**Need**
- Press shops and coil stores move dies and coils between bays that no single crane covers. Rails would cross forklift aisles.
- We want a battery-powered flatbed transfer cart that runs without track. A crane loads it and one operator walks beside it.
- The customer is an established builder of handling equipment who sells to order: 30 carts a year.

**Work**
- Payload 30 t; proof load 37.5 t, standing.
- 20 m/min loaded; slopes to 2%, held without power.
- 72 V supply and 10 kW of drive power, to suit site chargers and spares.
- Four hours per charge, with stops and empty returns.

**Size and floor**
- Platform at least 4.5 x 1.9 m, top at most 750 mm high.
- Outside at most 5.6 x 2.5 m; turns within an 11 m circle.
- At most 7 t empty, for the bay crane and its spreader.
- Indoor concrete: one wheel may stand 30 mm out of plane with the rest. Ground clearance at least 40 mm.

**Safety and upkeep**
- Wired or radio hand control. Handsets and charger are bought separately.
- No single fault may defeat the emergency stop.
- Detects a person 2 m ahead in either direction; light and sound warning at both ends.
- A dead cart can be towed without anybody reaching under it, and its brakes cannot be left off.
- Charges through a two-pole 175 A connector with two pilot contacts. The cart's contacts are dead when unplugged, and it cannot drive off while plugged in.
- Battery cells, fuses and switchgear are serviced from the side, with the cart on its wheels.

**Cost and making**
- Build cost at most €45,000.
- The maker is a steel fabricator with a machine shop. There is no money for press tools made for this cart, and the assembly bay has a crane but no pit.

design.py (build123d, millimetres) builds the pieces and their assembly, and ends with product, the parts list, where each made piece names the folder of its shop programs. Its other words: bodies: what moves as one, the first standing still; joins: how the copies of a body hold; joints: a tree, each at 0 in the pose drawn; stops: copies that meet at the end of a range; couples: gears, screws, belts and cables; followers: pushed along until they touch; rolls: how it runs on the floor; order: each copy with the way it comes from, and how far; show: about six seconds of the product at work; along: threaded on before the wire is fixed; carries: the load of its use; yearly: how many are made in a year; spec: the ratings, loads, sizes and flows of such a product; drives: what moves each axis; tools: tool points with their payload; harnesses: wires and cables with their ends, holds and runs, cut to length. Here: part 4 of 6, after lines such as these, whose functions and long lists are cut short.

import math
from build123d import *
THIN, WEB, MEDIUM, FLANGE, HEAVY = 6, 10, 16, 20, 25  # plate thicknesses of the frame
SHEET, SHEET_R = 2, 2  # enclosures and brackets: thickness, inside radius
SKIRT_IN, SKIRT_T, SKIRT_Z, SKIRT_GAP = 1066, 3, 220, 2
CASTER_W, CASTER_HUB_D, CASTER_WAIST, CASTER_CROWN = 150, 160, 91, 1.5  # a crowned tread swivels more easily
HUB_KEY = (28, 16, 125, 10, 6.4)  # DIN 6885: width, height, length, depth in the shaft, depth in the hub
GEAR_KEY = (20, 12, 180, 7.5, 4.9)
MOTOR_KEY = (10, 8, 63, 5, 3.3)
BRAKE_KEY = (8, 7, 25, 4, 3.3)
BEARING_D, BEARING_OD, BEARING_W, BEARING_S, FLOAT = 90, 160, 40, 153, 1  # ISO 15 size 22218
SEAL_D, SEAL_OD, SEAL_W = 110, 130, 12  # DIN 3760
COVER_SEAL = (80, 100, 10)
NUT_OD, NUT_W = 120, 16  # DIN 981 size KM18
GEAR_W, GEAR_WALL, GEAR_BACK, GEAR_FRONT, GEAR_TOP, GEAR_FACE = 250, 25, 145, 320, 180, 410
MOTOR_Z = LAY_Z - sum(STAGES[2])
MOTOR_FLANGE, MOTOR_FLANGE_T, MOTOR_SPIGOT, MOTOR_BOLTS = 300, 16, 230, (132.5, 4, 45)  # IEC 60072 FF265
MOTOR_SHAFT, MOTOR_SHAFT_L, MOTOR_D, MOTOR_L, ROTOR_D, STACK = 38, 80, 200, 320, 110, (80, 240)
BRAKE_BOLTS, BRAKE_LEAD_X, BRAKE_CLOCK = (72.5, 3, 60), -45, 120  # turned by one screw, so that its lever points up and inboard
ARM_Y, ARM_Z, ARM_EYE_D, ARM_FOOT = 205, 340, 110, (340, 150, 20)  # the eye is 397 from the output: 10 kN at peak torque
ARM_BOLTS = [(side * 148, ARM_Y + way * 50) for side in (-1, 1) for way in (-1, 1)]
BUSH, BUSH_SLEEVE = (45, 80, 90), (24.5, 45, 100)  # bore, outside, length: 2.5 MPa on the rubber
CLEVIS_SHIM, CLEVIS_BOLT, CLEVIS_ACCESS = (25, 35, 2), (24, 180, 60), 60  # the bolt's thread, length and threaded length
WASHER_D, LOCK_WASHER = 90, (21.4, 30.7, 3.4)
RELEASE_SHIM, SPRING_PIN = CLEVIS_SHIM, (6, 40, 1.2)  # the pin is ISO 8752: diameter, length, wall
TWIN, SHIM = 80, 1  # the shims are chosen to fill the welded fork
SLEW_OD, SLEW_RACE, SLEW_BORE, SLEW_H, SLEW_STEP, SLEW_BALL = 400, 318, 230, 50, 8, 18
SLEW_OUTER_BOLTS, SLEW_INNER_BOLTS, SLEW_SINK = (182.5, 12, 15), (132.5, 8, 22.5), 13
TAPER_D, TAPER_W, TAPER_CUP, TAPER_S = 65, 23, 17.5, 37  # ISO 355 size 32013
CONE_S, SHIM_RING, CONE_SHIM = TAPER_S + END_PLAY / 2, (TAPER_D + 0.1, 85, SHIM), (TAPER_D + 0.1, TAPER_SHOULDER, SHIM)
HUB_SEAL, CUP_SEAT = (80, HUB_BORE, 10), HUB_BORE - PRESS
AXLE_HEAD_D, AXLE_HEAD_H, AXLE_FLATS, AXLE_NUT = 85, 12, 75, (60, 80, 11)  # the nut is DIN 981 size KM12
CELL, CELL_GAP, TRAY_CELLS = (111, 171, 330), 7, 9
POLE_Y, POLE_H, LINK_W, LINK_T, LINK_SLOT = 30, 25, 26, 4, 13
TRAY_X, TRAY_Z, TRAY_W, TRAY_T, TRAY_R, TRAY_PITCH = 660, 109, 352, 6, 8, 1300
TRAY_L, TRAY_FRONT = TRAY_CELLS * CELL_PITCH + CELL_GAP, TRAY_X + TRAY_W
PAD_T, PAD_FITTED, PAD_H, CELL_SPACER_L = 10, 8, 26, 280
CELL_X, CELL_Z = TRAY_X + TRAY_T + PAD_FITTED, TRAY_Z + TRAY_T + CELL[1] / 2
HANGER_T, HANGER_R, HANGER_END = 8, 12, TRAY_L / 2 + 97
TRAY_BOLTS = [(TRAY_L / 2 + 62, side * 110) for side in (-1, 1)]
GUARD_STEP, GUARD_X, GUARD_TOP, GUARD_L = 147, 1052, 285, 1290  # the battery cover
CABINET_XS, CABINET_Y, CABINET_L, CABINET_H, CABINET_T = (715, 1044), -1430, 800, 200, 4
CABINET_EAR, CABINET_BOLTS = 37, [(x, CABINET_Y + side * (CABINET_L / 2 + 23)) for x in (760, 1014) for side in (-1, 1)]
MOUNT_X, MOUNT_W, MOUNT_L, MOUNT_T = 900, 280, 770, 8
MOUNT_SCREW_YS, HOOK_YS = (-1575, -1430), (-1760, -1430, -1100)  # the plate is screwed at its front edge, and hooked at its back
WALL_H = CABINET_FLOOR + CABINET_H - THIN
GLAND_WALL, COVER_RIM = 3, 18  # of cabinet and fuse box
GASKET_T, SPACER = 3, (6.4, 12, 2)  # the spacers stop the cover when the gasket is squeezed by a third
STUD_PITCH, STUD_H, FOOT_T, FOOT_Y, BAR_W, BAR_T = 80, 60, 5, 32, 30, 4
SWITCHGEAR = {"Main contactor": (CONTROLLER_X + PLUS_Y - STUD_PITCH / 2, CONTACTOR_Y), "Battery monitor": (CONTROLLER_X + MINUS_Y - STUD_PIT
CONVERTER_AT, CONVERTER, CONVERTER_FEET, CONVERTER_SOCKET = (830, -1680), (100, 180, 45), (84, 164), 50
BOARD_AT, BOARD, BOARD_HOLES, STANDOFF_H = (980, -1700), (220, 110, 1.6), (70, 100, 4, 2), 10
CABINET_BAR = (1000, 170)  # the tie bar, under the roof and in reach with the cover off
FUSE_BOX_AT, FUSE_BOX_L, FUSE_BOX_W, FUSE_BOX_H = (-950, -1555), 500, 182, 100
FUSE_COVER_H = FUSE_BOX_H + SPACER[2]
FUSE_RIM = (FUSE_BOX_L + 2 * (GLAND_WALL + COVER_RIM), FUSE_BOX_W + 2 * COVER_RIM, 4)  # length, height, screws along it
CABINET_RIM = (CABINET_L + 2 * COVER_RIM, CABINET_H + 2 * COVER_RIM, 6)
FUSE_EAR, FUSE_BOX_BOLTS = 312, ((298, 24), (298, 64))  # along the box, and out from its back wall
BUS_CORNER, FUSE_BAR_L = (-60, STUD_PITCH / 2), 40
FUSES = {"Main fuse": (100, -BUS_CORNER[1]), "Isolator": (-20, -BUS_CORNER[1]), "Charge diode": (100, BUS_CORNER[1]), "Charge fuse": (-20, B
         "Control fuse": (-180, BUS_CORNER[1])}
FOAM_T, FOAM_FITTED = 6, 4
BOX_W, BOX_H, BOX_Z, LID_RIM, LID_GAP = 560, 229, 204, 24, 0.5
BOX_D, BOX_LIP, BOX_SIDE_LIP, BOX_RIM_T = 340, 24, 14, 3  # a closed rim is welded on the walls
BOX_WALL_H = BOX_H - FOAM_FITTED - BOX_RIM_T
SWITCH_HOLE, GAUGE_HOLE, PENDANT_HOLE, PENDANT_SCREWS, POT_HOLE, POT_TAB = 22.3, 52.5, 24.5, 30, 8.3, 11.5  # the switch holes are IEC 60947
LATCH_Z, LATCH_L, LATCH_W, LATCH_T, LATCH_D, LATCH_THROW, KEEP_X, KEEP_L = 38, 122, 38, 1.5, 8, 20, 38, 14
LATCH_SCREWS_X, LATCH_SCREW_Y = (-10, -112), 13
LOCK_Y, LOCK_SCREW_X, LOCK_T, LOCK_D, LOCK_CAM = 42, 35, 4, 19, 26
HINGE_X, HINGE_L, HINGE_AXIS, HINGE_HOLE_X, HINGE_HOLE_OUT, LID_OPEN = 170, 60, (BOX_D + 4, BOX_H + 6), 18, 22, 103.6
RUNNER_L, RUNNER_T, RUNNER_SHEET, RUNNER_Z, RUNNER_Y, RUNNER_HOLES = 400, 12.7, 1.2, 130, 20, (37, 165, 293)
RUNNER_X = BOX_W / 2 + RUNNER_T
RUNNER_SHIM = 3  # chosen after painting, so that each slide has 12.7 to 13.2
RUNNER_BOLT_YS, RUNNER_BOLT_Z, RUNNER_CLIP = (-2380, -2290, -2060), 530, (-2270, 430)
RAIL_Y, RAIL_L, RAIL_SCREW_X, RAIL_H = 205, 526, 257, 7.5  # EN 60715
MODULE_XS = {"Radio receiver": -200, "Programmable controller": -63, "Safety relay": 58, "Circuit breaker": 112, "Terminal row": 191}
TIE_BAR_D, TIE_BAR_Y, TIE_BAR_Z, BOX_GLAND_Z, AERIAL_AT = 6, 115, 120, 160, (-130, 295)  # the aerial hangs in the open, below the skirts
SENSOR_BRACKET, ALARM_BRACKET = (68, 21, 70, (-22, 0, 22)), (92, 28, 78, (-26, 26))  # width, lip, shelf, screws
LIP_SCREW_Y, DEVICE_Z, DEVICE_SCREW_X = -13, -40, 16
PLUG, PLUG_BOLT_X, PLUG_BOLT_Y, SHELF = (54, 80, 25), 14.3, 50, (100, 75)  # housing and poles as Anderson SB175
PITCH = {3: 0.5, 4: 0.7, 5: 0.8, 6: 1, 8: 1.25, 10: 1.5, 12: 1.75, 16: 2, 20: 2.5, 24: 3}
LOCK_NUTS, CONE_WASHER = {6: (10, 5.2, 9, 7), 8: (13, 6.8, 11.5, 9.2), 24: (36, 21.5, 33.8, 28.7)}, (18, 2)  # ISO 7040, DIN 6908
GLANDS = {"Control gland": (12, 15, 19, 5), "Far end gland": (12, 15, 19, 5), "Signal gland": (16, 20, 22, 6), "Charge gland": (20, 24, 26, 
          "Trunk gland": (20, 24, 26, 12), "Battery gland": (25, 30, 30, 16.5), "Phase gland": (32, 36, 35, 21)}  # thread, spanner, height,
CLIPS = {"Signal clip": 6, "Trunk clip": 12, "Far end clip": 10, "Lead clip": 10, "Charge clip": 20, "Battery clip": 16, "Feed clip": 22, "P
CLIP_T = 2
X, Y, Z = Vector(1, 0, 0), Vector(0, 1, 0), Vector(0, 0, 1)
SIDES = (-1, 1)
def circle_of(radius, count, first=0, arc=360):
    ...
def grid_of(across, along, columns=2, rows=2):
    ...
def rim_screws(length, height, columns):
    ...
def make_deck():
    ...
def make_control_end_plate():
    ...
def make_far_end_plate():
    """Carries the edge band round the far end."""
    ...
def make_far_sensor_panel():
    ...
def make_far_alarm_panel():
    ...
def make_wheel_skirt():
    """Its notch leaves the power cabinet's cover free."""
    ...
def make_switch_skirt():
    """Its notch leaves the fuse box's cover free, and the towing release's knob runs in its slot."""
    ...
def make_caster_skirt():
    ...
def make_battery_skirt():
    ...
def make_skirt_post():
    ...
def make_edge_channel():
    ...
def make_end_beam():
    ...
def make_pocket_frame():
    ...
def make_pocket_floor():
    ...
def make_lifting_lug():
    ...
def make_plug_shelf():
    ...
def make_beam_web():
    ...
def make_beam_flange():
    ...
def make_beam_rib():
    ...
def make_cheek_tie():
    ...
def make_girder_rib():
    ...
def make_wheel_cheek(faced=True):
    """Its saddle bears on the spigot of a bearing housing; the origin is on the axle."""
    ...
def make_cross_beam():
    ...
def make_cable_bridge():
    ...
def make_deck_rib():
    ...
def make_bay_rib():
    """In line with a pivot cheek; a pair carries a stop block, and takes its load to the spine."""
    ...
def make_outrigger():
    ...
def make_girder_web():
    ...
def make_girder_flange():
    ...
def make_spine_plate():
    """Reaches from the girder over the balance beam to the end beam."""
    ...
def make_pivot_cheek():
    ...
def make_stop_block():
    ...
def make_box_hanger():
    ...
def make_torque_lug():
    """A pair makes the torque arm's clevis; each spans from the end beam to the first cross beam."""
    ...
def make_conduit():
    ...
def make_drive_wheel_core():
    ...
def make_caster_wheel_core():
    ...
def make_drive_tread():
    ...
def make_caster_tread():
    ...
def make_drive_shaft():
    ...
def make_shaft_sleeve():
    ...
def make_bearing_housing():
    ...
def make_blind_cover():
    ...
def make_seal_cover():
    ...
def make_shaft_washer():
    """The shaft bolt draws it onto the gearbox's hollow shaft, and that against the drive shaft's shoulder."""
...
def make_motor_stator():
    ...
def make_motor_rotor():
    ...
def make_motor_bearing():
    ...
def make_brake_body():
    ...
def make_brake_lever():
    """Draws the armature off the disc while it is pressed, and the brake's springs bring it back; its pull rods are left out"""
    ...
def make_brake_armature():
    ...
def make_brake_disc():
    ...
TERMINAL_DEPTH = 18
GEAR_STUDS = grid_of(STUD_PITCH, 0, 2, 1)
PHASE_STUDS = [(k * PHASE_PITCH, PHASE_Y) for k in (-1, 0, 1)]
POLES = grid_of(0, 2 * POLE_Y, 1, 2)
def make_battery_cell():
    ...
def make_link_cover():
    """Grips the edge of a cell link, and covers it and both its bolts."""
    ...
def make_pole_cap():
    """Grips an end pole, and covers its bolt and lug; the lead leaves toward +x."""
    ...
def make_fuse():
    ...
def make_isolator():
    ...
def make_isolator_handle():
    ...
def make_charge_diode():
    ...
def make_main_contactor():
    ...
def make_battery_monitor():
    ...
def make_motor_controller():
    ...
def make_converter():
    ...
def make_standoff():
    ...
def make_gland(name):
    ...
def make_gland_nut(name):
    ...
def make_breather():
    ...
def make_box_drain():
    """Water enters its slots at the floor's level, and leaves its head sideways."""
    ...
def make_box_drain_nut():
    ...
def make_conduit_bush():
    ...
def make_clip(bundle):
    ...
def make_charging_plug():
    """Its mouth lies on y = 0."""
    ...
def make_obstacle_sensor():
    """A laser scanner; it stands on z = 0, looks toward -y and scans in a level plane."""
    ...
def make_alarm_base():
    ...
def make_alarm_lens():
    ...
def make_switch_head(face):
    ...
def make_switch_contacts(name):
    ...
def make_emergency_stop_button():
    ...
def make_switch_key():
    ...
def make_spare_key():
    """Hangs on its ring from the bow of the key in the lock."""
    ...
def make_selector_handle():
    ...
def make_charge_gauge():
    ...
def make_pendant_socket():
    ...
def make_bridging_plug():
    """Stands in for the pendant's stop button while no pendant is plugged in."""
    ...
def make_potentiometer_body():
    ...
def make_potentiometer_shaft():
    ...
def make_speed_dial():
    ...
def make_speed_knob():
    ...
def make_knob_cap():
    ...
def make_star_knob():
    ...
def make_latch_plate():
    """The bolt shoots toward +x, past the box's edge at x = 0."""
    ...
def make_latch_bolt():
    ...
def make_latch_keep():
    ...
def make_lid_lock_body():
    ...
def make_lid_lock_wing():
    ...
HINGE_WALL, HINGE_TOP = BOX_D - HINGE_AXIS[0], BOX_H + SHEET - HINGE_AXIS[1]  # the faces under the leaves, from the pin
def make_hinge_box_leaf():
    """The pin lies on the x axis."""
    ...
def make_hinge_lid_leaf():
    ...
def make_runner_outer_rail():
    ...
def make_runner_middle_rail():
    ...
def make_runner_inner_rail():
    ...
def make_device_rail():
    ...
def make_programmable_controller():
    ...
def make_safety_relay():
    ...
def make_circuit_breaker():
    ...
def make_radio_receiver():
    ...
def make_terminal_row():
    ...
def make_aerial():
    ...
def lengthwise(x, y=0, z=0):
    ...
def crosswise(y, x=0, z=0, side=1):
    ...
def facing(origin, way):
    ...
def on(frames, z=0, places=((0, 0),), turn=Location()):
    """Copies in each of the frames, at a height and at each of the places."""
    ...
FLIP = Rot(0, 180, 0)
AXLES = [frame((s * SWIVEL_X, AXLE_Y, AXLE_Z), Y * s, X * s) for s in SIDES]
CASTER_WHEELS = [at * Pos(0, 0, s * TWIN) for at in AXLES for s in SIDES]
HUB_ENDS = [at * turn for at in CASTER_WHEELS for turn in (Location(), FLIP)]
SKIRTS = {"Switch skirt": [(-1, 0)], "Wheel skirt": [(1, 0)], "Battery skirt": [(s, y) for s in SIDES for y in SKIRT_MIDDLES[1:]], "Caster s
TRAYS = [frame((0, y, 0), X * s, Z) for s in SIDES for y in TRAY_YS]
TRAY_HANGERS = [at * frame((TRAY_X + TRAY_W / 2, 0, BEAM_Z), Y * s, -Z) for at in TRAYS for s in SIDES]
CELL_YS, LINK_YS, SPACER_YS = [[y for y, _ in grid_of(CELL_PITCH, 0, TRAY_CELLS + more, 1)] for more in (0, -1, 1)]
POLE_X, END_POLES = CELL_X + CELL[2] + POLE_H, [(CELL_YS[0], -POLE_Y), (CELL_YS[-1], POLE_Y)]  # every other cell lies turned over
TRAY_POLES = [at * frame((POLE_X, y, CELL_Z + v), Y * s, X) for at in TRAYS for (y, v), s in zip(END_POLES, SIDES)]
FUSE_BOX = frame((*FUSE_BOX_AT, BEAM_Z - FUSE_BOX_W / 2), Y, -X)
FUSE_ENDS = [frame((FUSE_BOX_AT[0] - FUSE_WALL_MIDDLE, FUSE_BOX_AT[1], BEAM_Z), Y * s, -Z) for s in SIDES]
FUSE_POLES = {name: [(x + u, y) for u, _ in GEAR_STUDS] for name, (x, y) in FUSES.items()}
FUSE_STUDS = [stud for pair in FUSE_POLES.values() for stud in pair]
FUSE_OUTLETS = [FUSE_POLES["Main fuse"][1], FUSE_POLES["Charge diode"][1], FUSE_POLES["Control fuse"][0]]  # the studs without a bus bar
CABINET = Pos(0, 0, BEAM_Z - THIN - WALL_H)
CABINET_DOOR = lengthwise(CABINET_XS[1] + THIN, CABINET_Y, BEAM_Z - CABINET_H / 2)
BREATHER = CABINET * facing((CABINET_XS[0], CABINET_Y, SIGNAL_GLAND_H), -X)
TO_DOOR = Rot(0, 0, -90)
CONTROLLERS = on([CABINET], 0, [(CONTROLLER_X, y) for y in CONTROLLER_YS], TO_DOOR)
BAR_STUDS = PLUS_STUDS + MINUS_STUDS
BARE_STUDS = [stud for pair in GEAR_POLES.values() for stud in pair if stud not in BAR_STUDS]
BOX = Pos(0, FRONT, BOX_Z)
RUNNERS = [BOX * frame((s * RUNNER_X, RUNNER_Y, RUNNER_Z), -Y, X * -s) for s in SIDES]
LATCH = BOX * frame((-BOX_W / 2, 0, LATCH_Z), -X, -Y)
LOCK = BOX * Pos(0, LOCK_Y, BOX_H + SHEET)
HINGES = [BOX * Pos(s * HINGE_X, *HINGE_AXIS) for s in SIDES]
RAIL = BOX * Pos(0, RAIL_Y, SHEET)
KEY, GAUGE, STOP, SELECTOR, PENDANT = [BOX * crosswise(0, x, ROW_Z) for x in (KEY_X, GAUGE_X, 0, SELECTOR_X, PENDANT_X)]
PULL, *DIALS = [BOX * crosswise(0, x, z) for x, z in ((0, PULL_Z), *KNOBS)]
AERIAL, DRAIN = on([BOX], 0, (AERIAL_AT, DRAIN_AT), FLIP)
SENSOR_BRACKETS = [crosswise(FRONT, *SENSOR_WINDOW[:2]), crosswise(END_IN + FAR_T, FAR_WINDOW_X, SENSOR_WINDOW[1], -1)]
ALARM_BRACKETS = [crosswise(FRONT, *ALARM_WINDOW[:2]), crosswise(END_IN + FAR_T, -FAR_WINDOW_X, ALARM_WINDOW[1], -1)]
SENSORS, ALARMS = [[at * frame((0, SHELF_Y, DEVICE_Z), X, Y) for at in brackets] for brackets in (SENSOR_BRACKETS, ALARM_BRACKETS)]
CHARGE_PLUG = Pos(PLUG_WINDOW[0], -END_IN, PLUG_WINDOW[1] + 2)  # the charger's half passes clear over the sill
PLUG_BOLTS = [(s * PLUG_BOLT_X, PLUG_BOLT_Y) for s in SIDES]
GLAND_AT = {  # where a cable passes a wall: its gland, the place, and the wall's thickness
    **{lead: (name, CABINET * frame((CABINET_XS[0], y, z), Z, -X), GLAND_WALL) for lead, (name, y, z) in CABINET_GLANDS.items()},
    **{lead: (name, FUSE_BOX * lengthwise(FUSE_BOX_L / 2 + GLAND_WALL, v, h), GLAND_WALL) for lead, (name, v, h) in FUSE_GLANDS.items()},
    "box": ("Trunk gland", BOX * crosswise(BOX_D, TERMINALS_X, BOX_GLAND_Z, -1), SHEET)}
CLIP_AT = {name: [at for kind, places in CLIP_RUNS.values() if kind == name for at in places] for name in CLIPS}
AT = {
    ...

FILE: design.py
    "Axle lock nut": on(AXLES, -FORK_OUT, turn=FLIP),
    "Caster wheel core": CASTER_WHEELS, "Caster tread": CASTER_WHEELS,
    "Caster bearing cup": on(HUB_ENDS, TAPER_S),
    "Caster bearing cone": on(HUB_ENDS, CONE_S),
    "Cone spacer": on(CASTER_WHEELS, -CONE_S),
    "Bearing shim": on(CASTER_WHEELS, CONE_S - SHIM),
    "Seal sleeve": on(HUB_ENDS, CONE_S + TAPER_W),
    "Hub seal": on(HUB_ENDS, CASTER_W / 2, turn=FLIP),

    "Battery tray": TRAYS, "Battery cover": TRAYS,
    "Tray hanger": TRAY_HANGERS,
    "Tray skid": [at * lengthwise(TRAY_FRONT - WEB / 2) for at in TRAYS],
    "Tray bolt": on(TRAY_HANGERS, HANGER_T, TRAY_BOLTS),
    "Battery cell": [at * lengthwise(CELL_X, y, CELL_Z) for at in TRAYS for y in CELL_YS],
    "Clamp pad": [at * lengthwise(x, 0, z) for at in TRAYS for x, z in ((TRAY_X + TRAY_T + PAD_T / 2, CELL_Z), (TRAY_FRONT - PAD_T / 2, GUARD_STEP - 4 - PAD_H / 2))],
    "Cell spacer": [at * crosswise(y, CELL_X + CELL[2] / 2, TRAY_Z + TRAY_T + PAD_H / 2) for at in TRAYS for y in SPACER_YS],
    "Cell link": [at * lengthwise(POLE_X + LINK_T / 2, y, CELL_Z + POLE_Y * (-1) ** k) for at in TRAYS for k, y in enumerate(LINK_YS)],
    "Pole bolt": [at * lengthwise(POLE_X + LINK_T * ((y, v) not in END_POLES), y, CELL_Z + v) for at in TRAYS for y in CELL_YS for _, v in POLES],
    "Pole cap": TRAY_POLES,
    "Battery cover screw": [at * lengthwise(TRAY_FRONT + SKIRT_T, *place) for at in TRAYS for place in SKID_SCREWS],

    "Fuse box": [FUSE_BOX], "Fuse box end": FUSE_ENDS[:1], "Fuse box gland end": FUSE_ENDS[1:],
    "Fuse box bolt": on(FUSE_ENDS, GLAND_WALL, [(u, h - FUSE_WALL_MIDDLE) for u, h in FUSE_BOX_BOLTS]),
    "Fuse box rim": on([FUSE_BOX], FUSE_BOX_H - THIN / 2),
    "Fuse box gasket": on([FUSE_BOX], FUSE_COVER_H - GASKET_T / 2),
    "Fuse box spacer": on([FUSE_BOX], FUSE_BOX_H, rim_screws(*FUSE_RIM)),
    "Isolator gasket": on([FUSE_BOX], FUSE_COVER_H - FOAM_T / 2, [FUSES["Isolator"]]),
    "Fuse box cover": on([FUSE_BOX], FUSE_COVER_H + SHEET / 2),
    "Fuse box screw": on([FUSE_BOX], FUSE_COVER_H + SHEET, rim_screws(*FUSE_RIM)),
    **{name: on([FUSE_BOX], 0, [at]) for name, at in FUSES.items()},
    "Fuse holder screw": on([FUSE_BOX], FOOT_T, FUSE_FEET),
    "Corner bus bar": on([FUSE_BOX], STUD_H + BAR_T / 2, [BUS_CORNER]),
    "Fuse bus bar": on([FUSE_BOX], STUD_H + BAR_T / 2, [FUSE_POLES[name][1] for name in ("Isolator", "Charge fuse")], Pos(FUSE_BAR_L / 2, 0)),
    "Fuse bolt": [FUSE_BOX * Pos(*stud, STUD_H + BAR_T * (stud not in FUSE_OUTLETS)) for stud in FUSE_STUDS],

    "Power cabinet": [CABINET],
    "Cabinet back": [CABINET * lengthwise(CABINET_XS[0] + GLAND_WALL / 2, CABINET_Y)],
    "Cabinet roof": on([CABINET], WALL_H + THIN / 2),
    "Cabinet tie bar": [CABINET * crosswise(CABINET_Y, *CABINET_BAR)],
    "Plate hook": [CABINET * crosswise(y) for y in HOOK_YS],
    "Cabinet rim": on([CABINET_DOOR], -THIN / 2),
    "Cabinet gasket": on([CABINET_DOOR], SPACER[2] - GASKET_T / 2),
    "Cover spacer": on([CABINET_DOOR], 0, rim_screws(*CABINET_RIM)),
    "Cabinet cover": on([CABINET_DOOR], SPACER[2] + SHEET / 2),
    "Cabinet screw": on([CABINET_DOOR], SPACER[2] + SHEET, rim_screws(*CABINET_RIM)),
    "Breather": [BREATHER], "Breather nut": on([BREATHER], -GLAND_WALL, turn=FLIP),
    "Cabinet bolt": on([CABINET], WALL_H, CABINET_BOLTS, FLIP),
    "Mounting plate": on([CABINET], -MOUNT_T / 2),
    "Mounting plate screw": on([CABINET], 0, PLATE_SCREWS),
    **{name: on([CABINET], 0, [at]) for name, at in SWITCHGEAR.items()},
    "Motor controller": CONTROLLERS,
    "Converter": on([CABINET], 0, [CONVERTER_AT]),
    "Device screw": on([CABINET], FOOT_T, DEVICE_SCREWS),
    "Plus bus bar": on([CABINET], STUD_H + BAR_T / 2), "Minus bus bar": on([CABINET], STUD_H + BAR_T / 2),
    "Terminal bolt": on([CABINET], STUD_H + BAR_T, BAR_STUDS) + on([CABINET], STUD_H, BARE_STUDS) + on(CONTROLLERS, STUD_H, PHASE_STUDS),
    "Relay board": on([CABINET], STANDOFF_H, [BOARD_AT], TO_DOOR),
    "Standoff": on([CABINET], 0, STANDOFFS),
    "Board screw": on([CABINET], STANDOFF_H + BOARD[2], STANDOFFS),
    **{name: [at for kind, at, _ in GLAND_AT.values() if kind == name] for name in GLANDS},
    **{f"{name} nut": [at * Pos(0, 0, -wall) * FLIP for kind, at, wall in GLAND_AT.values() if kind == name] for name in GLANDS},
    **CLIP_AT, "Clip screw": on([at for places in CLIP_AT.values() for at in places], CLIP_T),

    "Runner plate": [lengthwise(s * (RUNNER_X + THIN / 2)) for s in SIDES],
    "Runner shim": [lengthwise(s * (RUNNER_X + THIN + RUNNER_SHIM / 2)) for s in SIDES],

    "Runner plate bolt": [facing((s * RUNNER_X, y, RUNNER_BOLT_Z), X * -s) for s in SIDES for y in RUNNER_BOLT_YS],
    "Runner": RUNNERS,
    "Outer rail screw": on(RUNNERS, RUNNER_SHEET, [(-x, 0) for x in RUNNER_HOLES]),
    "Inner rail screw": on(RUNNERS, RUNNER_T - RUNNER_SHEET, [(-x, 0) for x in RUNNER_HOLES], FLIP),
    "Control box": [BOX],
    "Box side": [BOX * lengthwise(s * (BOX_W - SHEET) / 2) for s in SIDES],
    "Tie bar": [BOX * lengthwise(0, TIE_BAR_Y, TIE_BAR_Z)],
    "Box rim": [BOX * Pos(0, BOX_D / 2, BOX_WALL_H + BOX_RIM_T / 2)],
    "Box drain": [DRAIN], "Box drain nut": on([DRAIN], -SHEET, turn=FLIP),
    "Box lid": on([BOX], BOX_H),
    "Lid gasket": [BOX * Pos(0, BOX_D / 2, BOX_H - FOAM_T / 2)],
    "Hinge": HINGES,
    "Hinge box screw": [at * facing((s * HINGE_HOLE_X, HINGE_WALL + 3, -HINGE_HOLE_OUT), Y) for at in HINGES for s in SIDES],
    "Hinge lid screw": on(HINGES, HINGE_TOP + 3, [(s * HINGE_HOLE_X, -HINGE_HOLE_OUT - 12) for s in SIDES]),
    "Lid lock": [LOCK],
    "Lid lock screw": on([LOCK], LOCK_T, grid_of(2 * LOCK_SCREW_X, 0, 2, 1)),
    "Latch": [LATCH],
    "Latch screw": on([LATCH], LATCH_T, [(x, s * LATCH_SCREW_Y) for x in LATCH_SCREWS_X for s in SIDES]),
    "Keep screw": on([LATCH], LATCH_T, [(KEEP_X, s * LATCH_SCREW_Y) for s in SIDES]),
    "Key switch": [KEY], "Emergency stop": [STOP], "Selector": [SELECTOR],
    "Key switch nut": on([KEY], -SHEET, turn=FLIP), "Emergency stop nut": on([STOP], -SHEET, turn=FLIP), "Selector nut": on([SELECTOR], -SHEET, turn=FLIP),
    "Selector handle": [SELECTOR * Rot(0, 0, -45)],
    "Charge gauge": [GAUGE], "Gauge nut": on([GAUGE], -SHEET, turn=FLIP),
    "Pendant socket": [PENDANT], "Bridging plug": [PENDANT], "Socket screw": on([PENDANT], 2.5, grid_of(PENDANT_SCREWS, PENDANT_SCREWS)),
    "Potentiometer": on(DIALS, -SHEET), "Speed dial": DIALS, "Potentiometer nut": on(DIALS, 1),
    "Star knob": [PULL], "Star knob nut": on([PULL], -SHEET, turn=FLIP),
    "Aerial": [AERIAL], "Aerial nut": on([AERIAL], -SHEET, turn=FLIP),
    "Device rail": [RAIL], "Device rail screw": on([RAIL], 1, grid_of(2 * RAIL_SCREW_X, 0, 2, 1)),
    **{name: [RAIL * Pos(x, 0)] for name, x in MODULE_XS.items()},

    "Sensor bracket": SENSOR_BRACKETS, "Alarm bracket": ALARM_BRACKETS, "Obstacle sensor": SENSORS, "Alarm": ALARMS,
    "Bracket screw": [at for frames, size in ((SENSOR_BRACKETS, SENSOR_BRACKET), (ALARM_BRACKETS, ALARM_BRACKET))
                      for at in on(frames, SHEET, [(x, LIP_SCREW_Y) for x in size[3]])],
    "Shelf screw": on(SENSORS + ALARMS, -SHEET, grid_of(2 * DEVICE_SCREW_X, 0, 2, 1), FLIP),
    "Charging plug": [CHARGE_PLUG],
    "Plug bolt": on([CHARGE_PLUG], -THIN, PLUG_BOLTS, FLIP),
    "Plug nut": on([CHARGE_PLUG], PLUG[2], PLUG_BOLTS),
}


def behind(*screws):
    """Clinch nuts on the sheet's far face, for screws and the thickness that each holds."""
    return [at for name, held in screws for at in on(AT[name], -held - SHEET, turn=FLIP)]


AT |= {"Box nut": behind(("Latch screw", LATCH_T), ("Hinge box screw", 3), ("Device rail screw", 1)), "Side nut": behind(("Inner rail screw", RUNNER_SHEET)),
       "Lid nut": behind(("Hinge lid screw", 3), ("Lid lock screw", LOCK_T)), "Socket nut": behind(("Socket screw", 2.5))}


def copies(piece, name):
    return [place * piece for place in AT[name]]


if __name__ == "__main__":
    assembly = Compound(children=[
        *copies(make_deck(), "Deck"),  # Deck
        *copies(make_control_end_plate(), "Control end plate"),  # Control end plate
        *copies(make_far_end_plate(), "Far end plate"),  # Far end plate
        *copies(make_far_sensor_panel(), "Far sensor panel"),  # Far sensor panel
        *copies(make_far_alarm_panel(), "Far alarm panel"),  # Far alarm panel
        *copies(make_wheel_skirt(), "Wheel skirt"),  # Wheel skirt
        *copies(make_switch_skirt(), "Switch skirt"),  # Switch skirt
        *copies(make_caster_skirt(), "Caster skirt"),  # Caster skirt
        *copies(make_battery_skirt(), "Battery skirt"),  # Battery skirt
        *copies(make_button_screw(6, 12), "Skirt screw"),  # Skirt screw
        *copies(make_skirt_post(), "Skirt post"),  # Skirt post
        *copies(make_edge_channel(), "Edge channel"),  # Edge channel
        *copies(make_end_beam(), "End beam"),  # End beam
        *copies(make_pocket_frame(), "Pocket frame"),  # Pocket frame
        *copies(make_pocket_floor(), "Pocket floor"),  # Pocket floor
        *copies(make_lifting_lug(), "Lifting lug"),  # Lifting lug
        *copies(make_lifting_ring(), "Lifting ring"),  # Lifting ring
        *copies(make_plug_shelf(), "Plug shelf"),  # Plug shelf
        *copies(make_beam_web(), "Beam web"),  # Beam web
        *copies(make_beam_flange(), "Beam flange"),  # Beam flange
        *copies(make_beam_rib(), "Beam rib"),  # Beam rib
        *copies(make_wheel_cheek(), "Wheel cheek"),  # Wheel cheek
        *copies(make_cheek_tie(), "Cheek tie"),  # Cheek tie
        *copies(make_cross_beam(), "Cross beam"),  # Cross beam
        *copies(make_cable_bridge(), "Cable bridge"),  # Cable bridge
        *copies(make_deck_rib(), "Deck rib"),  # Deck rib
        *copies(make_bay_rib(), "Bay rib"),  # Bay rib
        *copies(make_outrigger(), "Outrigger"),  # Outrigger
        *copies(make_girder_web(), "Girder web"),  # Girder web
        *copies(make_girder_rib(), "Girder rib"),  # Girder rib
        *copies(make_girder_flange(), "Girder flange"),  # Girder flange
        *copies(make_spine_plate(), "Spine plate"),  # Spine plate
        *copies(make_pivot_cheek(), "Pivot cheek"),  # Pivot cheek
        *copies(make_stop_block(), "Stop block"),  # Stop block
        *copies(make_box_hanger(), "Box hanger"),  # Box hanger
        *copies(make_torque_lug(), "Torque lug"),  # Torque lug
        *copies(make_conduit(), "Conduit"),  # Conduit
        *copies(make_conduit_bush(), "Conduit bush"),  # Conduit bush
        *copies(make_drive_shaft(), "Drive shaft"),  # Drive shaft
        *copies(make_drive_wheel_core(), "Drive wheel core"),  # Drive wheel core
        *copies(make_drive_tread(), "Drive tread"),  # Drive tread
        *copies(make_key(HUB_KEY), "Hub key"),  # Hub key
        *copies(make_key(GEAR_KEY), "Gearbox key"),  # Gearbox key
        *copies(make_shaft_sleeve(), "Shaft sleeve"),  # Shaft sleeve
        *copies(make_bearing_housing(), "Bearing housing"),  # Bearing housing
        *copies(make_lip_seal(SEAL_D, SEAL_OD, SEAL_W), "Housing seal"),  # Housing seal
        *copies(make_drive_bearing_outer_ring(), "Drive bearing"),  # Drive bearing outer ring
        *copies(make_drive_bearing_inner_ring(), "Drive bearing"),  # Drive bearing inner ring
        *copies(make_circlip(), "Bearing circlip"),  # Bearing circlip
        *copies(make_ring_nut(BEARING_D, NUT_OD, NUT_W), "Bearing lock nut"),  # Bearing lock nut
        *copies(make_blind_cover(), "Blind cover"),  # Blind cover
        *copies(make_seal_cover(), "Seal cover"),  # Seal cover
        *copies(make_lip_seal(*COVER_SEAL), "Cover seal"),  # Cover seal
        *copies(make_bolt(8, 20), "Cover bolt"),  # Cover bolt
        *copies(make_bolt(20, 45), "Housing bolt"),  # Housing bolt
        *copies(make_grease_nipple(), "Grease nipple"),  # Grease nipple
        *copies(make_angled_nipple(), "Angled grease nipple"),  # Angled grease nipple
        *copies(make_gearbox_case(), "Gearbox"),  # Gearbox case
        *copies(make_gearbox_output(), "Gearbox"),  # Gearbox output
        *copies(make_gearbox_layshaft(), "Gearbox layshaft"),  # Gearbox layshaft
        *copies(make_gearbox_bevel_shaft(), "Gearbox bevel shaft"),  # Gearbox bevel shaft
        *copies(make_gearbox_input(), "Motor"),  # Gearbox input
        *copies(make_shaft_washer(), "Shaft washer"),  # Shaft washer
        *copies(make_bolt(20, 110), "Shaft bolt"),  # Shaft bolt
        *copies(make_torque_arm(), "Gearbox"),  # Torque arm
        *copies(make_bolt(16, 40), "Torque arm bolt"),  # Torque arm bolt
        *copies(make_washer(*BUSH), "Torque bush"),  # Torque bush
        *copies(make_washer(*BUSH_SLEEVE), "Bush sleeve"),  # Bush sleeve
        *copies(make_washer(*CLEVIS_SHIM), "Clevis shim"),  # Clevis shim
        *copies(make_bolt(*CLEVIS_BOLT[:2]), "Torque bush bolt"),  # Torque bush bolt
        *copies(make_lock_nut(CLEVIS_BOLT[0]), "Torque bush nut"),  # Torque bush nut
        *copies(make_washer(*LOCK_WASHER), "Wedge lock washer"),  # Wedge lock washer
        *copies(make_motor_housing(), "Motor"),  # Motor housing
        *copies(make_motor_stator(), "Motor"),  # Motor stator
        *copies(make_motor_rotor(), "Motor"),  # Motor rotor
        *copies(make_motor_bearing(), "Motor bearing"),  # Motor bearing
        *copies(make_key(MOTOR_KEY), "Motor key"),  # Motor key
        *copies(make_bolt(12, 35), "Motor bolt"),  # Motor bolt
        *copies(make_brake_body(), "Brake"),  # Brake body
        *copies(make_brake_armature(), "Brake"),  # Brake armature
        *copies(make_brake_disc(), "Brake disc"),  # Brake disc
        *copies(make_brake_lever(), "Brake"),  # Brake lever
        *copies(make_key(BRAKE_KEY), "Brake key"),  # Brake key
        *copies(make_cap_screw(8, 80), "Brake screw"),  # Brake screw
        *copies(make_release_bush(), "Release bush"),  # Release bush
        *copies(make_release_shaft(), "Release shaft"),  # Release shaft
        *copies(make_release_finger(), "Release finger"),  # Release finger
        *copies(make_release_handle(), "Release handle"),  # Release handle
        *copies(make_washer(*RELEASE_SHIM), "Release shim"),  # Release shim
        *copies(make_spring_pin(), "Release pin"),  # Release pin
        *copies(make_release_knob(), "Release knob"),  # Release knob
        *copies(make_balance_side(), "Balance side"),  # Balance side
        *copies(make_balance_upper_flange(), "Balance upper flange"),  # Balance upper flange
        *copies(make_balance_lower_flange(), "Balance lower flange"),  # Balance lower flange
        *copies(make_balance_tie(), "Balance tie"),  # Balance tie
        *copies(make_swivel_pad(), "Swivel pad"),  # Swivel pad
        *copies(make_pivot_boss(), "Pivot boss"),  # Pivot boss
        *copies(make_pivot_bush(), "Pivot bush"),  # Pivot bush
        *copies(make_pivot_pin(), "Pivot pin"),  # Pivot pin
        *copies(make_keeper_plate(), "Keeper plate"),  # Keeper plate
        *copies(make_bolt(12, 30), "Keeper bolt"),  # Keeper bolt
        *copies(make_slewing_ring_outer(), "Slewing ring"),  # Slewing ring outer
        *copies(make_slewing_ring_inner(), "Slewing ring"),  # Slewing ring inner
        *copies(make_cap_screw(12, 50), "Fork screw"),  # Fork screw
        *copies(make_cap_screw(16, 50), "Pad screw"),  # Pad screw
        *copies(make_fork_plate(), "Fork plate"),  # Fork plate
        *copies(make_fork_cheek(), "Fork cheek"),  # Fork cheek
        *copies(make_caster_axle(), "Caster axle"),  # Caster axle
        *copies(make_washer(*SHIM_RING), "Axle shim"),  # Axle shim
        *copies(make_ring_nut(*AXLE_NUT), "Axle lock nut"),  # Axle lock nut
        *copies(make_caster_wheel_core(), "Caster wheel core"),  # Caster wheel core
        *copies(make_caster_tread(), "Caster tread"),  # Caster tread
        *copies(make_caster_bearing_outer_ring(), "Caster bearing cup"),  # Caster bearing outer ring
        *copies(make_caster_bearing_inner_ring(), "Caster bearing cone"),  # Caster bearing inner ring
        *copies(make_cone_spacer(), "Cone spacer"),  # Cone spacer
        *copies(make_washer(*CONE_SHIM), "Bearing shim"),  # Bearing shim
        *copies(make_seal_sleeve(), "Seal sleeve"),  # Seal sleeve
        *copies(make_lip_seal(*HUB_SEAL), "Hub seal"),  # Hub seal
        *copies(make_battery_tray(), "Battery tray"),  # Battery tray
        *copies(make_tray_hanger(), "Tray hanger"),  # Tray hanger
        *copies(make_tray_skid(), "Tray skid"),  # Tray skid
        *copies(make_bolt(16, 30), "Tray bolt"),  # Tray bolt
        *copies(make_battery_cell(), "Battery cell"),  # Battery cell
        *copies(make_battery_cover(), "Battery cover"),  # Battery cover
        *copies(make_button_screw(6, 12), "Battery cover screw"),  # Battery cover screw
        *copies(make_cell_spacer(), "Cell spacer"),  # Cell spacer
        *copies(make_clamp_pad(), "Clamp pad"),  # Clamp pad
        *copies(make_cell_link(), "Cell link"),  # Cell link
        *copies(make_link_cover(), "Cell link"),  # Link cover
        *copies(make_sprung_bolt(18), "Pole bolt"),  # Pole bolt
        *copies(make_pole_cap(), "Pole cap"),  # Pole cap
        *copies(make_fuse_box(), "Fuse box"),  # Fuse box
        *copies(make_fuse_box_end(), "Fuse box end"),  # Fuse box end
        *copies(make_fuse_box_gland_end(), "Fuse box gland end"),  # Fuse box gland end
        *copies(make_sprung_bolt(18), "Fuse box bolt"),  # Fuse box bolt
        *copies(make_fuse_box_rim(), "Fuse box rim"),  # Fuse box rim
        *copies(make_fuse_box_gasket(), "Fuse box gasket"),  # Fuse box gasket
        *copies(make_washer(*SPACER), "Fuse box spacer"),  # Fuse box spacer
        *copies(make_fuse_box_cover(), "Fuse box cover"),  # Fuse box cover
        *copies(make_button_screw(5, 10), "Fuse box screw"),  # Fuse box screw
        *copies(make_cap_screw(5, 12), "Fuse holder screw"),  # Fuse holder screw
        *copies(make_fuse_bus_bar(), "Fuse bus bar"),  # Fuse bus bar
        *copies(make_sprung_bolt(18), "Fuse bolt"),  # Fuse bolt
        *copies(make_power_cabinet(), "Power cabinet"),  # Power cabinet
        *copies(make_cabinet_back(), "Cabinet back"),  # Cabinet back
        *copies(make_cabinet_roof(), "Cabinet roof"),  # Cabinet roof
        *copies(make_cabinet_tie_bar(), "Cabinet tie bar"),  # Cabinet tie bar
        *copies(make_plate_hook(), "Plate hook"),  # Plate hook
        *copies(make_cabinet_cover(), "Cabinet cover"),  # Cabinet cover
        *copies(make_button_screw(5, 10), "Cabinet screw"),  # Cabinet screw
        *copies(make_cabinet_rim(), "Cabinet rim"),  # Cabinet rim
        *copies(make_cabinet_gasket(), "Cabinet gasket"),  # Cabinet gasket
        *copies(make_washer(*SPACER), "Cover spacer"),  # Cover spacer
        *copies(make_isolator_gasket(), "Isolator gasket"),  # Isolator gasket
        *copies(make_breather(), "Breather"),  # Breather
        *copies(make_nut(12, 17, 5), "Breather nut"),  # Breather nut
        *copies(make_sprung_bolt(22), "Cabinet bolt"),  # Cabinet bolt
        *copies(make_mounting_plate(), "Mounting plate"),  # Mounting plate
        *copies(make_button_screw(4, 12), "Mounting plate screw"),  # Mounting plate screw
        *copies(make_fuse(), "Main fuse"),  # Main fuse
        *copies(make_fuse(), "Charge fuse"),  # Charge fuse
        *copies(make_fuse(), "Control fuse"),  # Control fuse
        *copies(make_isolator(), "Isolator"),  # Isolator
        *copies(make_isolator_handle(), "Isolator"),  # Isolator handle
        *copies(make_charge_diode(), "Charge diode"),  # Charge diode
        *copies(make_main_contactor(), "Main contactor"),  # Main contactor
        *copies(make_battery_monitor(), "Battery monitor"),  # Battery monitor
        *copies(make_motor_controller(), "Motor controller"),  # Motor controller
        *copies(make_converter(), "Converter"),  # Converter
        *copies(make_cap_screw(5, 12), "Device screw"),  # Device screw
        *copies(make_corner_bus_bar(), "Corner bus bar"),  # Corner bus bar
        *copies(make_plus_bus_bar(), "Plus bus bar"),  # Plus bus bar
        *copies(make_minus_bus_bar(), "Minus bus bar"),  # Minus bus bar
        *copies(make_sprung_bolt(18), "Terminal bolt"),  # Terminal bolt
        *copies(make_relay_board(), "Relay board"),  # Relay board
        *copies(make_standoff(), "Standoff"),  # Standoff
        *copies(make_button_screw(3, 6), "Board screw"),  # Board screw
        *copies(make_gland("Control gland"), "Control gland"),  # Control gland
        *copies(make_gland_nut("Control gland"), "Control gland nut"),  # Control gland nut
        *copies(make_gland("Far end gland"), "Far end gland"),  # Far end gland
        *copies(make_gland_nut("Far end gland"), "Far end gland nut"),  # Far end gland nut
        *copies(make_gland("Signal gland"), "Signal gland"),  # Signal gland
        *copies(make_gland_nut("Signal gland"), "Signal gland nut"),  # Signal gland nut
        *copies(make_gland("Charge gland"), "Charge gland"),  # Charge gland
        *copies(make_gland_nut("Charge gland"), "Charge gland nut"),  # Charge gland nut
        *copies(make_gland("Trunk gland"), "Trunk gland"),  # Trunk gland
        *copies(make_gland_nut("Trunk gland"), "Trunk gland nut"),  # Trunk gland nut
        *copies(make_gland("Battery gland"), "Battery gland"),  # Battery gland
        *copies(make_gland_nut("Battery gland"), "Battery gland nut"),  # Battery gland nut
        *copies(make_gland("Phase gland"), "Phase gland"),  # Phase gland
        *copies(make_gland_nut("Phase gland"), "Phase gland nut"),  # Phase gland nut
        *copies(make_clip(CLIPS["Signal clip"]), "Signal clip"),  # Signal clip
        *copies(make_clip(CLIPS["Trunk clip"]), "Trunk clip"),  # Trunk clip
        *copies(make_clip(CLIPS["Charge clip"]), "Charge clip"),  # Charge clip
        *copies(make_clip(CLIPS["Far end clip"]), "Far end clip"),  # Far end clip
        *copies(make_clip(CLIPS["Battery clip"]), "Battery clip"),  # Battery clip
        *copies(make_clip(CLIPS["Feed clip"]), "Feed clip"),  # Feed clip
        *copies(make_clip(CLIPS["Lead clip"]), "Lead clip"),  # Lead clip
        *copies(make_clip(CLIPS["Phase clip"]), "Phase clip"),  # Phase clip
        *copies(make_button_screw(6, 12), "Clip screw"),  # Clip screw
        *copies(make_runner_plate(), "Runner plate"),  # Runner plate
        *copies(make_runner_shim(), "Runner shim"),  # Runner shim
        *copies(make_sprung_bolt(22), "Runner plate bolt"),  # Runner plate bolt
        *copies(make_runner_outer_rail(), "Runner"),  # Runner outer rail
        *copies(make_runner_middle_rail(), "Runner"),  # Runner middle rail
        *copies(make_runner_inner_rail(), "Runner"),  # Runner inner rail
        *copies(make_button_screw(4, 8), "Outer rail screw"),  # Outer rail screw
        *copies(make_button_screw(4, 8), "Inner rail screw"),  # Inner rail screw
        *copies(make_control_box(), "Control box"),  # Control box
        *copies(make_clinch_nut(4), "Box nut"),  # Box nut
        *copies(make_box_side(), "Box side"),  # Box side
        *copies(make_clinch_nut(4), "Side nut"),  # Side nut
        *copies(make_tie_bar(), "Tie bar"),  # Tie bar
        *copies(make_box_rim(), "Box rim"),  # Box rim
        *copies(make_box_drain(), "Box drain"),  # Box drain
        *copies(make_box_drain_nut(), "Box drain nut"),  # Box drain nut
        *copies(make_box_lid(), "Box lid"),  # Box lid
        *copies(make_lid_gasket(), "Lid gasket"),  # Lid gasket
        *copies(make_clinch_nut(4), "Lid nut"),  # Lid nut
        *copies(make_hinge_box_leaf(), "Hinge"),  # Hinge box leaf
        *copies(make_hinge_lid_leaf(), "Hinge"),  # Hinge lid leaf
        *copies(make_button_screw(4, 8), "Hinge box screw"),  # Hinge box screw
        *copies(make_button_screw(4, 8), "Hinge lid screw"),  # Hinge lid screw
        *copies(make_lid_lock_body(), "Lid lock"),  # Lid lock body
        *copies(make_lid_lock_wing(), "Lid lock"),  # Lid lock wing
        *copies(make_button_screw(4, 8), "Lid lock screw"),  # Lid lock screw
        *copies(make_latch_plate(), "Latch"),  # Latch plate
        *copies(make_latch_bolt(), "Latch"),  # Latch bolt
        *copies(make_latch_keep(), "Latch"),  # Latch keep
        *copies(make_button_screw(4, 8), "Latch screw"),  # Latch screw
        *copies(make_button_screw(4, 8), "Keep screw"),  # Keep screw
        *copies(make_switch_head(19), "Key switch"),  # Key switch head
        *copies(make_switch_key(), "Key switch"),  # Key switch key
        *copies(make_spare_key(), "Key switch"),  # Spare key
        *copies(make_ring_nut(22, 29, 5), "Key switch nut"),  # Key switch nut
        *copies(make_switch_contacts("Key switch"), "Key switch"),  # Key switch contacts
        *copies(make_switch_head(18), "Emergency stop"),  # Emergency stop head
        *copies(make_emergency_stop_button(), "Emergency stop"),  # Emergency stop button
        *copies(make_ring_nut(22, 29, 5), "Emergency stop nut"),  # Emergency stop nut
        *copies(make_switch_contacts("Emergency stop"), "Emergency stop"),  # Emergency stop contacts
        *copies(make_switch_head(23), "Selector"),  # Selector head
        *copies(make_selector_handle(), "Selector handle"),  # Selector handle
        *copies(make_ring_nut(22, 29, 5), "Selector nut"),  # Selector nut
        *copies(make_switch_contacts("Selector"), "Selector"),  # Selector contacts
        *copies(make_charge_gauge(), "Charge gauge"),  # Charge gauge
        *copies(make_ring_nut(52, 64, 8), "Gauge nut"),  # Gauge nut
        *copies(make_pendant_socket(), "Pendant socket"),  # Pendant socket
        *copies(make_bridging_plug(), "Bridging plug"),  # Bridging plug
        *copies(make_button_screw(3, 6), "Socket screw"),  # Socket screw
        *copies(make_clinch_nut(3), "Socket nut"),  # Socket nut
        *copies(make_potentiometer_body(), "Potentiometer"),  # Potentiometer body
        *copies(make_potentiometer_shaft(), "Potentiometer"),  # Potentiometer shaft
        *copies(make_nut(8, 11, 2.5), "Potentiometer nut"),  # Potentiometer nut
        *copies(make_speed_dial(), "Speed dial"),  # Speed dial
        *copies(make_speed_knob(), "Speed dial"),  # Speed knob
        *copies(make_knob_cap(), "Speed dial"),  # Knob cap
        *copies(make_star_knob(), "Star knob"),  # Star knob
        *copies(make_lock_nut(8), "Star knob nut"),  # Star knob nut
        *copies(make_aerial(), "Aerial"),  # Aerial
        *copies(make_nut(6.35, 8, 2), "Aerial nut"),  # Aerial nut
        *copies(make_device_rail(), "Device rail"),  # Device rail
        *copies(make_button_screw(4, 8), "Device rail screw"),  # Device rail screw
        *copies(make_radio_receiver(), "Radio receiver"),  # Radio receiver
        *copies(make_programmable_controller(), "Programmable controller"),  # Programmable controller
        *copies(make_safety_relay(), "Safety relay"),  # Safety relay
        *copies(make_circuit_breaker(), "Circuit breaker"),  # Circuit breaker
        *copies(make_terminal_row(), "Terminal row"),  # Terminal row
        *copies(make_sensor_bracket(), "Sensor bracket"),  # Sensor bracket
        *copies(make_alarm_bracket(), "Alarm bracket"),  # Alarm bracket
        *copies(make_obstacle_sensor(), "Obstacle sensor"),  # Obstacle sensor
        *copies(make_alarm_base(), "Alarm"),  # Alarm base
        *copies(make_alarm_lens(), "Alarm"),  # Alarm lens
        *copies(make_button_screw(5, 10), "Bracket screw"),  # Bracket screw
        *copies(make_button_screw(4, 8), "Shelf screw"),  # Shelf screw
        *copies(make_charging_plug(), "Charging plug"),  # Charging plug
        *copies(make_bolt(6, 40), "Plug bolt"),  # Plug bolt
        *copies(make_lock_nut(6), "Plug nut"),  # Plug nut
    ])


# ---- Pieces
YELLOW, BLACK, GREY, BLUE = "#f7a600 paint", "#1c1c1e paint", "#45494c paint", "#2a8fd6 paint"
S235, S355, DC01 = "mild steel S235", "structural steel S355", "steel DC01"
GEARBOX = "helical-bevel gearbox size 97, 94:1, 4300 N m, hollow shaft 70, input IEC FF265"
ARM_UNIT = "torque arm for gear unit size 97, with bonded rubber bush 80 x 90 on a steel sleeve, for M24"
MOTOR = "brushless DC motor 72 V 5 kW, 1500 rpm, 32 N m, B5 FF265, with Hall encoder and thermistor"
BRAKE = "spring-applied brake 35 N m, 24 V, bore 30, 165 x 66.3, with self-returning hand release"  # 3300 N m at the wheel
ISOLATOR_UNIT = "battery isolator switch 250 A 96 V, with a long sealed neck and a rotary handle that takes a padlock"
BREATHER_UNIT = "membrane pressure vent M12 x 1.5 with lock nut, IP67"
DRAIN_UNIT = "vent and drain plug M12 x 1.5 with filter and slotted lock nut, IP66"
KEY_SWITCH = "key switch 22 mm with two keys, 24 V 10 A, 1 NO, IP65"
STOP_BUTTON = "emergency stop button 22 mm, 40 mm mushroom, twist release, 24 V 10 A, 2 NC with positive opening, IP65"
SELECTOR_SWITCH = "selector switch 22 mm, 2 positions, 24 V 10 A, 3 changeover contacts with clamps for two wires, IP65"
POTENTIOMETER = "rotary potentiometer 24 mm, 10k linear, knurled shaft 20, M8, with shaft and panel seals"
RUNNER = "full-extension ball-bearing drawer slide 45 x 400, 45 kg"
LATCH_UNIT, LOCK_UNIT, HINGE_UNIT = "spring barrel bolt 122 x 38, stainless", "quarter-turn cam lock with wing and sealed plate", "torque hinge 60 mm, 5 N m, corner type"
ALARM_UNIT, GAUGE_UNIT, KNOB_UNIT = "sound-and-light alarm 24 V 3 W, red, IP65", "charge gauge 52 mm, 24 V, 0 to 10 V input, IP65 front", "skirted push-on control knob 32 mm with cap"


def thread(d, start, end, pitch=None, male=False):
    return {"male": male, "d": d, "pitch": pitch or PITCH[d], "from": list(start), "to": list(end)}


def threads(d, start, end, places=((0, 0),), pitch=None, male=False):
    return [thread(d, (*at, start), (*at, end), pitch, male) for at in places]


def made(material, finish, *names, **more):
    return {name: {"folder": name.lower().replace(" ", "_"), "material": material, "finish": finish, **more} for name in names}


def unit(bought, material, finish, grams, tapped=None, **more):
    return {"bought": bought, "material": material, "finish": finish, "grams": grams, **({"threads": tapped} if tapped else {}), **more}


def standard(size, *names):
    return {name: {"bought": size} for name in names}


def sprung_bolt(length, *names):
    bought = f"hexagon bolt M8 x {length} with captive conical spring washer, class 8.8, DIN 6900-5"
    return {name: unit(bought, "steel", "zinc steel", round(9 + 0.33 * length), threads(8, 0, CONE_WASHER[1] - length, male=True)) for name in names}


def panel_switch(name, bought, collar):
    return {f"{name} head": unit(bought, "zinc", collar, 25, threads(22, 0, -16, pitch=1.5, male=True)),
            f"{name} nut": unit(bought, "PA6", "grey plastic", 3, threads(22, 0, 5, pitch=1.5)),
            f"{name} contacts": unit(bought, "PA6", "grey plastic", 25)}


def gland(name):
    size, grams = GLANDS[name][0], round(GLANDS[name][0] ** 2 / 33)
    bought = f"nylon cable gland M{size} x 1.5 for {GLANDS[name][3]} mm, with lock nut, IP68"
    return {name: unit(bought, "PA6", "black plastic", grams, threads(size, 0, -9, pitch=1.5, male=True)),
            f"{name} nut": unit(bought, "PA6", "black plastic", grams / 5, threads(size, 0, 5, pitch=1.5))}


def seal(d, outside, width, grams):
    return unit(f"rotary shaft seal {d} x {outside} x {width}, DIN 3760 A, NBR", "rubber NBR", "black rubber", grams)


def parallel_key(key):
    return unit("parallel key DIN6885 A {} x {} x {}, steel C45".format(*key), "steel C45", "bright steel", round(0.0075 * math.prod(key[:3])))


STUD_THREADS = threads(8, STUD_H, STUD_H - TERMINAL_DEPTH, GEAR_STUDS)
PIECES = {
    **made(S235, YELLOW, "Deck", "Control end plate", "Far end plate", "Far sensor panel", "Far alarm panel", *SKIRTS, "Skirt post", "Edge channel", "End beam", "Outrigger"),
    **made(S355, YELLOW, "Pocket frame", "Pocket floor", "Lifting lug"),
    **made(S235, BLACK, "Cross beam", "Cable bridge", "Deck rib", "Box hanger", "Conduit", "Plug shelf", "Runner plate", "Battery tray", "Tray hanger", "Tray skid", "Battery cover"),
    **made(S355, BLACK, "Bay rib", "Stop block"),
    **made(S355, BLACK, "Beam web", "Beam flange", "Beam rib", "Wheel cheek", "Cheek tie", "Girder web", "Girder rib", "Girder flange", "Spine plate", "Pivot cheek", "Torque lug"),
    **made(S355, GREY, "Balance side", "Balance upper flange", "Balance lower flange", "Balance tie", "Swivel pad", "Pivot boss", "Fork plate", "Fork cheek", "Blind cover", "Seal cover"),
    **made(S355, "zinc steel", "Shaft washer", "Keeper plate"),
    **made(S235, GREY, "Release shaft", "Release finger", "Release handle"),
    **made("cast steel", GREY, "Drive wheel core", "Caster wheel core"),
    **made("rubber PU", "#3a2a22 rubber", "Drive tread", "Caster tread"),
    **made("ductile iron", GREY, "Bearing housing"),
    **made("alloy steel 42CrMo4", "oiled steel", "Drive shaft", "Caster axle", "Pivot pin"),  # from quenched and tempered bar
    **made("steel C45", "oiled steel", "Shaft sleeve", "Cone spacer", "Seal sleeve"),
    **made("phosphor bronze", "bronze", "Pivot bush"),
    **made("copper", "tin", "Cell link", "Corner bus bar", "Fuse bus bar", "Plus bus bar", "Minus bus bar"),
    **made(DC01, GREY, "Cabinet cover", "Fuse box cover", "Control box", "Box side", "Box lid"),
    **made(S235, GREY, "Tie bar", "Box rim"),
    **made(DC01, "zinc steel", "Sensor bracket", "Runner shim"),
    **made(DC01, BLUE, "Alarm bracket"),
    **made("aluminium 5052-H32", "aluminium", "Mounting plate"),
    **made("FR4", "green", "Relay board"),
    **made(S235, GREY, "Power cabinet", "Plate hook", "Cabinet back", "Cabinet roof", "Cabinet tie bar", "Cabinet rim", "Fuse box", "Fuse box end", "Fuse box gland end", "Fuse box rim"),
    **made("foam", "black rubber", "Cabinet gasket", "Fuse box gasket", "Isolator gasket", "Lid gasket", "Clamp pad", "Cell spacer"),  # closed-cell EPDM

    **standard("ISO4017 M20x45", "Housing bolt"),
    **standard("ISO7040 M24", "Torque bush nut"),
    **standard("ISO4017 M20x110", "Shaft bolt"),
    **standard("ISO4017 M16x30", "Tray bolt"),
    **standard("ISO4017 M16x40", "Torque arm bolt"),
    **standard("ISO4017 M12x35", "Motor bolt"),
    **standard("ISO4017 M12x30", "Keeper bolt"),
    **standard("ISO4017 M8x20", "Cover bolt"),
    **sprung_bolt(22, "Cabinet bolt", "Runner plate bolt"),
    **sprung_bolt(18, "Pole bolt", "Terminal bolt", "Fuse bolt", "Fuse box bolt"),
    **standard("ISO4017 M6x40", "Plug bolt"),
    **standard("ISO4762 M16x50", "Pad screw"),
    **standard("ISO4762 M12x50", "Fork screw"),
    **standard("ISO4762 M8x80", "Brake screw"),
    **standard("ISO4762 M5x12", "Device screw", "Fuse holder screw"),
    **standard("ISO7380 M6x12", "Skirt screw", "Clip screw", "Battery cover screw"),
    **standard("ISO7380 M4x12", "Mounting plate screw"),
    **standard("ISO7380 M5x10", "Cabinet screw", "Fuse box screw", "Bracket screw"),
    **standard("ISO7380 M4x8", "Outer rail screw", "Inner rail screw", "Hinge box screw", "Hinge lid screw", "Lid lock screw", "Latch screw", "Keep screw", "Device rail screw", "Shelf screw"),
    **standard("ISO7380 M3x6", "Board screw", "Socket screw"),
    **standard("ISO7040 M8", "Star knob nut"),
    **standard("ISO7040 M6", "Plug nut"),
    **standard("CLINCH M4", "Box nut", "Side nut", "Lid nut"),
    **standard("CLINCH M3", "Socket nut"),
    "Hub key": parallel_key(HUB_KEY), "Gearbox key": parallel_key(GEAR_KEY), "Motor key": parallel_key(MOTOR_KEY), "Brake key": parallel_key(BRAKE_KEY),
    "Housing seal": seal(SEAL_D, SEAL_OD, SEAL_W, 100), "Cover seal": seal(*COVER_SEAL, 55), "Hub seal": seal(*HUB_SEAL, 62),

    "Bearing circlip": unit("shaft circlip DIN 471 90 x 3, groove 86.5 x 3.15", "spring steel", "blackened steel", 50),
    "Bearing lock nut": unit("self-locking slotted nut M90x2, size KM18", "steel C45", "zinc steel", 560, threads(BEARING_D, 0, NUT_W, pitch=2)),
    "Axle lock nut": unit("self-locking slotted nut M60x2, size KM12", "steel C45", "zinc steel", 175, threads(AXLE_NUT[0], 0, AXLE_NUT[2], pitch=2)),
    "Axle shim": unit("shim ring 65 x 85 x 1, steel, DIN 988, from a set in steps of 0.05", "steel", "bright steel", 18),
    "Bearing shim": unit("bearing setting shim ring 65 x 72 x 1, steel, from a set in steps of 0.05", "steel", "bright steel", 5.8),
    **{name: unit("shim ring 25 x 35 x 2, steel, DIN 988, from a set in steps of 0.5", "steel", "bright steel", 7) for name in ("Clevis shim", "Release shim")},
    "Release pin": unit("slotted spring pin ISO 8752 6 x 40, heavy duty, 26.04 kN", "spring steel", "blackened steel", 5.4),
    "Release bush": unit("push-in flanged nylon bush 24.5 x 30 x 14", "PA6", "black plastic", 4),
    "Release knob": unit("ball handle 32 on a steel shank, M8x14 stud", "PA6-GF30", "black plastic", 48, threads(8, 0, -14, male=True)),
    "Wedge lock washer": unit("wedge-locking washer pair M20, 21.4 x 30.7 x 3.4", "steel", "zinc steel", 9),
    "Grease nipple": unit("straight cone grease nipple M10x1", "zinc steel", "zinc steel", 6, threads(10, -5.5, 0, pitch=1, male=True)),
    "Angled grease nipple": unit("grease nipple M10x1, low, 90 degrees", "zinc steel", "zinc steel", 14, threads(10, -5.5, 0, pitch=1, male=True)),
    "Drive bearing outer ring": unit("spherical roller bearing 22218, 90 x 160 x 40, static 375 kN", "bearing steel 100Cr6", "ground steel", 1200),
    "Drive bearing inner ring": unit("spherical roller bearing 22218, 90 x 160 x 40, static 375 kN", "bearing steel 100Cr6", "ground steel", 2200),
    "Caster bearing outer ring": unit("taper roller bearing 32013, 65 x 100 x 23, static 127 kN", "bearing steel 100Cr6", "ground steel", 180),
    "Caster bearing inner ring": unit("taper roller bearing 32013, 65 x 100 x 23, static 127 kN", "bearing steel 100Cr6", "ground steel", 440),
    "Slewing ring outer": unit("sealed four-point slewing bearing 230 x 400 x 50, static 450 kN", "alloy steel 42CrMo4", "blackened steel", 13000),
    "Slewing ring inner": unit("sealed four-point slewing bearing 230 x 400 x 50, static 450 kN", "alloy steel 42CrMo4", "blackened steel", 12000,
                               threads(16, SLEW_H, SLEW_STEP, circle_of(*SLEW_INNER_BOLTS))),
    "Lifting ring": unit("forged fold-down lifting ring, bar 22, 5 t", "alloy steel 42CrMo4", YELLOW, 1130),
    "Torque arm": unit(ARM_UNIT, "ductile iron", "#39566e paint", 15000, threads(16, GEAR_TOP, GEAR_TOP + ARM_FOOT[2], ARM_BOLTS)),
    "Torque bush": unit(ARM_UNIT, "rubber NR", "black rubber", 360), "Bush sleeve": unit(ARM_UNIT, "steel", "zinc steel", 880),
    "Torque bush bolt": unit("hexagon bolt M24 x 180 with plain shank, class 8.8, DIN 931", "steel", "zinc steel", 750,
                             threads(CLEVIS_BOLT[0], CLEVIS_BOLT[2] - CLEVIS_BOLT[1], -CLEVIS_BOLT[1], male=True)),
    "Gearbox case": unit(GEARBOX, "cast iron", "#39566e paint", 115000,
                         [thread(12, (v, GEAR_FACE, MOTOR_Z + u), (v, GEAR_FACE - 20, MOTOR_Z + u)) for u, v in circle_of(*MOTOR_BOLTS)]),
    "Gearbox output": unit(GEARBOX, "case-hardening steel 16MnCr5", "ground steel", 26000),
    "Gearbox layshaft": unit(GEARBOX, "case-hardening steel 16MnCr5", "ground steel", 7000),
    "Gearbox bevel shaft": unit(GEARBOX, "case-hardening steel 16MnCr5", "ground steel", 3000),
    "Gearbox input": unit(GEARBOX, "case-hardening steel 16MnCr5", "ground steel", 1600),
    "Motor housing": unit(MOTOR, "cast iron", "#39566e paint", 26000, threads(8, MOTOR_L, MOTOR_L - 18, circle_of(*BRAKE_BOLTS))),
    "Motor stator": unit(MOTOR, "electrical steel M400-50A", "copper", 20000),
    "Motor rotor": unit(MOTOR, "steel C45", "bright steel", 13000),
    "Motor bearing": unit(MOTOR, "bearing steel 100Cr6", "ground steel", 370),
    "Brake body": unit(BRAKE, S235, "zinc steel", 3736), "Brake armature": unit(BRAKE, S235, "blackened steel", 1486), "Brake disc": unit(BRAKE, "steel", "black", 578),
    "Brake lever": unit(BRAKE, S235, "zinc steel", 490),

    "Battery cell": unit("sealed lead-acid cell 2 V 250 Ah, 171 x 111 x 355", "ABS", "#8f9498 plastic", 15500, threads(8, CELL[2] + POLE_H, CELL[2] + POLE_H - TERMINAL_DEPTH, POLES)),
    "Main fuse": unit("bolt-on fuse 160 A 125 V DC in its holder", "PA6-GF30 V0", "black plastic", 220, STUD_THREADS),
    "Charge fuse": unit("bolt-on fuse 50 A 125 V DC in its holder", "PA6-GF30 V0", "black plastic", 220, STUD_THREADS),
    "Control fuse": unit("bolt-on fuse 10 A 125 V DC in its holder", "PA6-GF30 V0", "black plastic", 220, STUD_THREADS),
    "Isolator": unit(ISOLATOR_UNIT, "PA6-GF30 V0", "black plastic", 580, STUD_THREADS), "Isolator handle": unit(ISOLATOR_UNIT, "PA6-GF30 V0", "red plastic", 25),
    "Main contactor": unit("DC contactor 250 A 96 V, coil 24 V 12 W, with mirror contact and precharge resistor", "PA6-GF30 V0", "black plastic", 650, STUD_THREADS),
    "Charge diode": unit("insulated blocking diode module 100 A 400 V, M8 terminals", "PBT-GF30 V0", "black plastic", 320, STUD_THREADS),
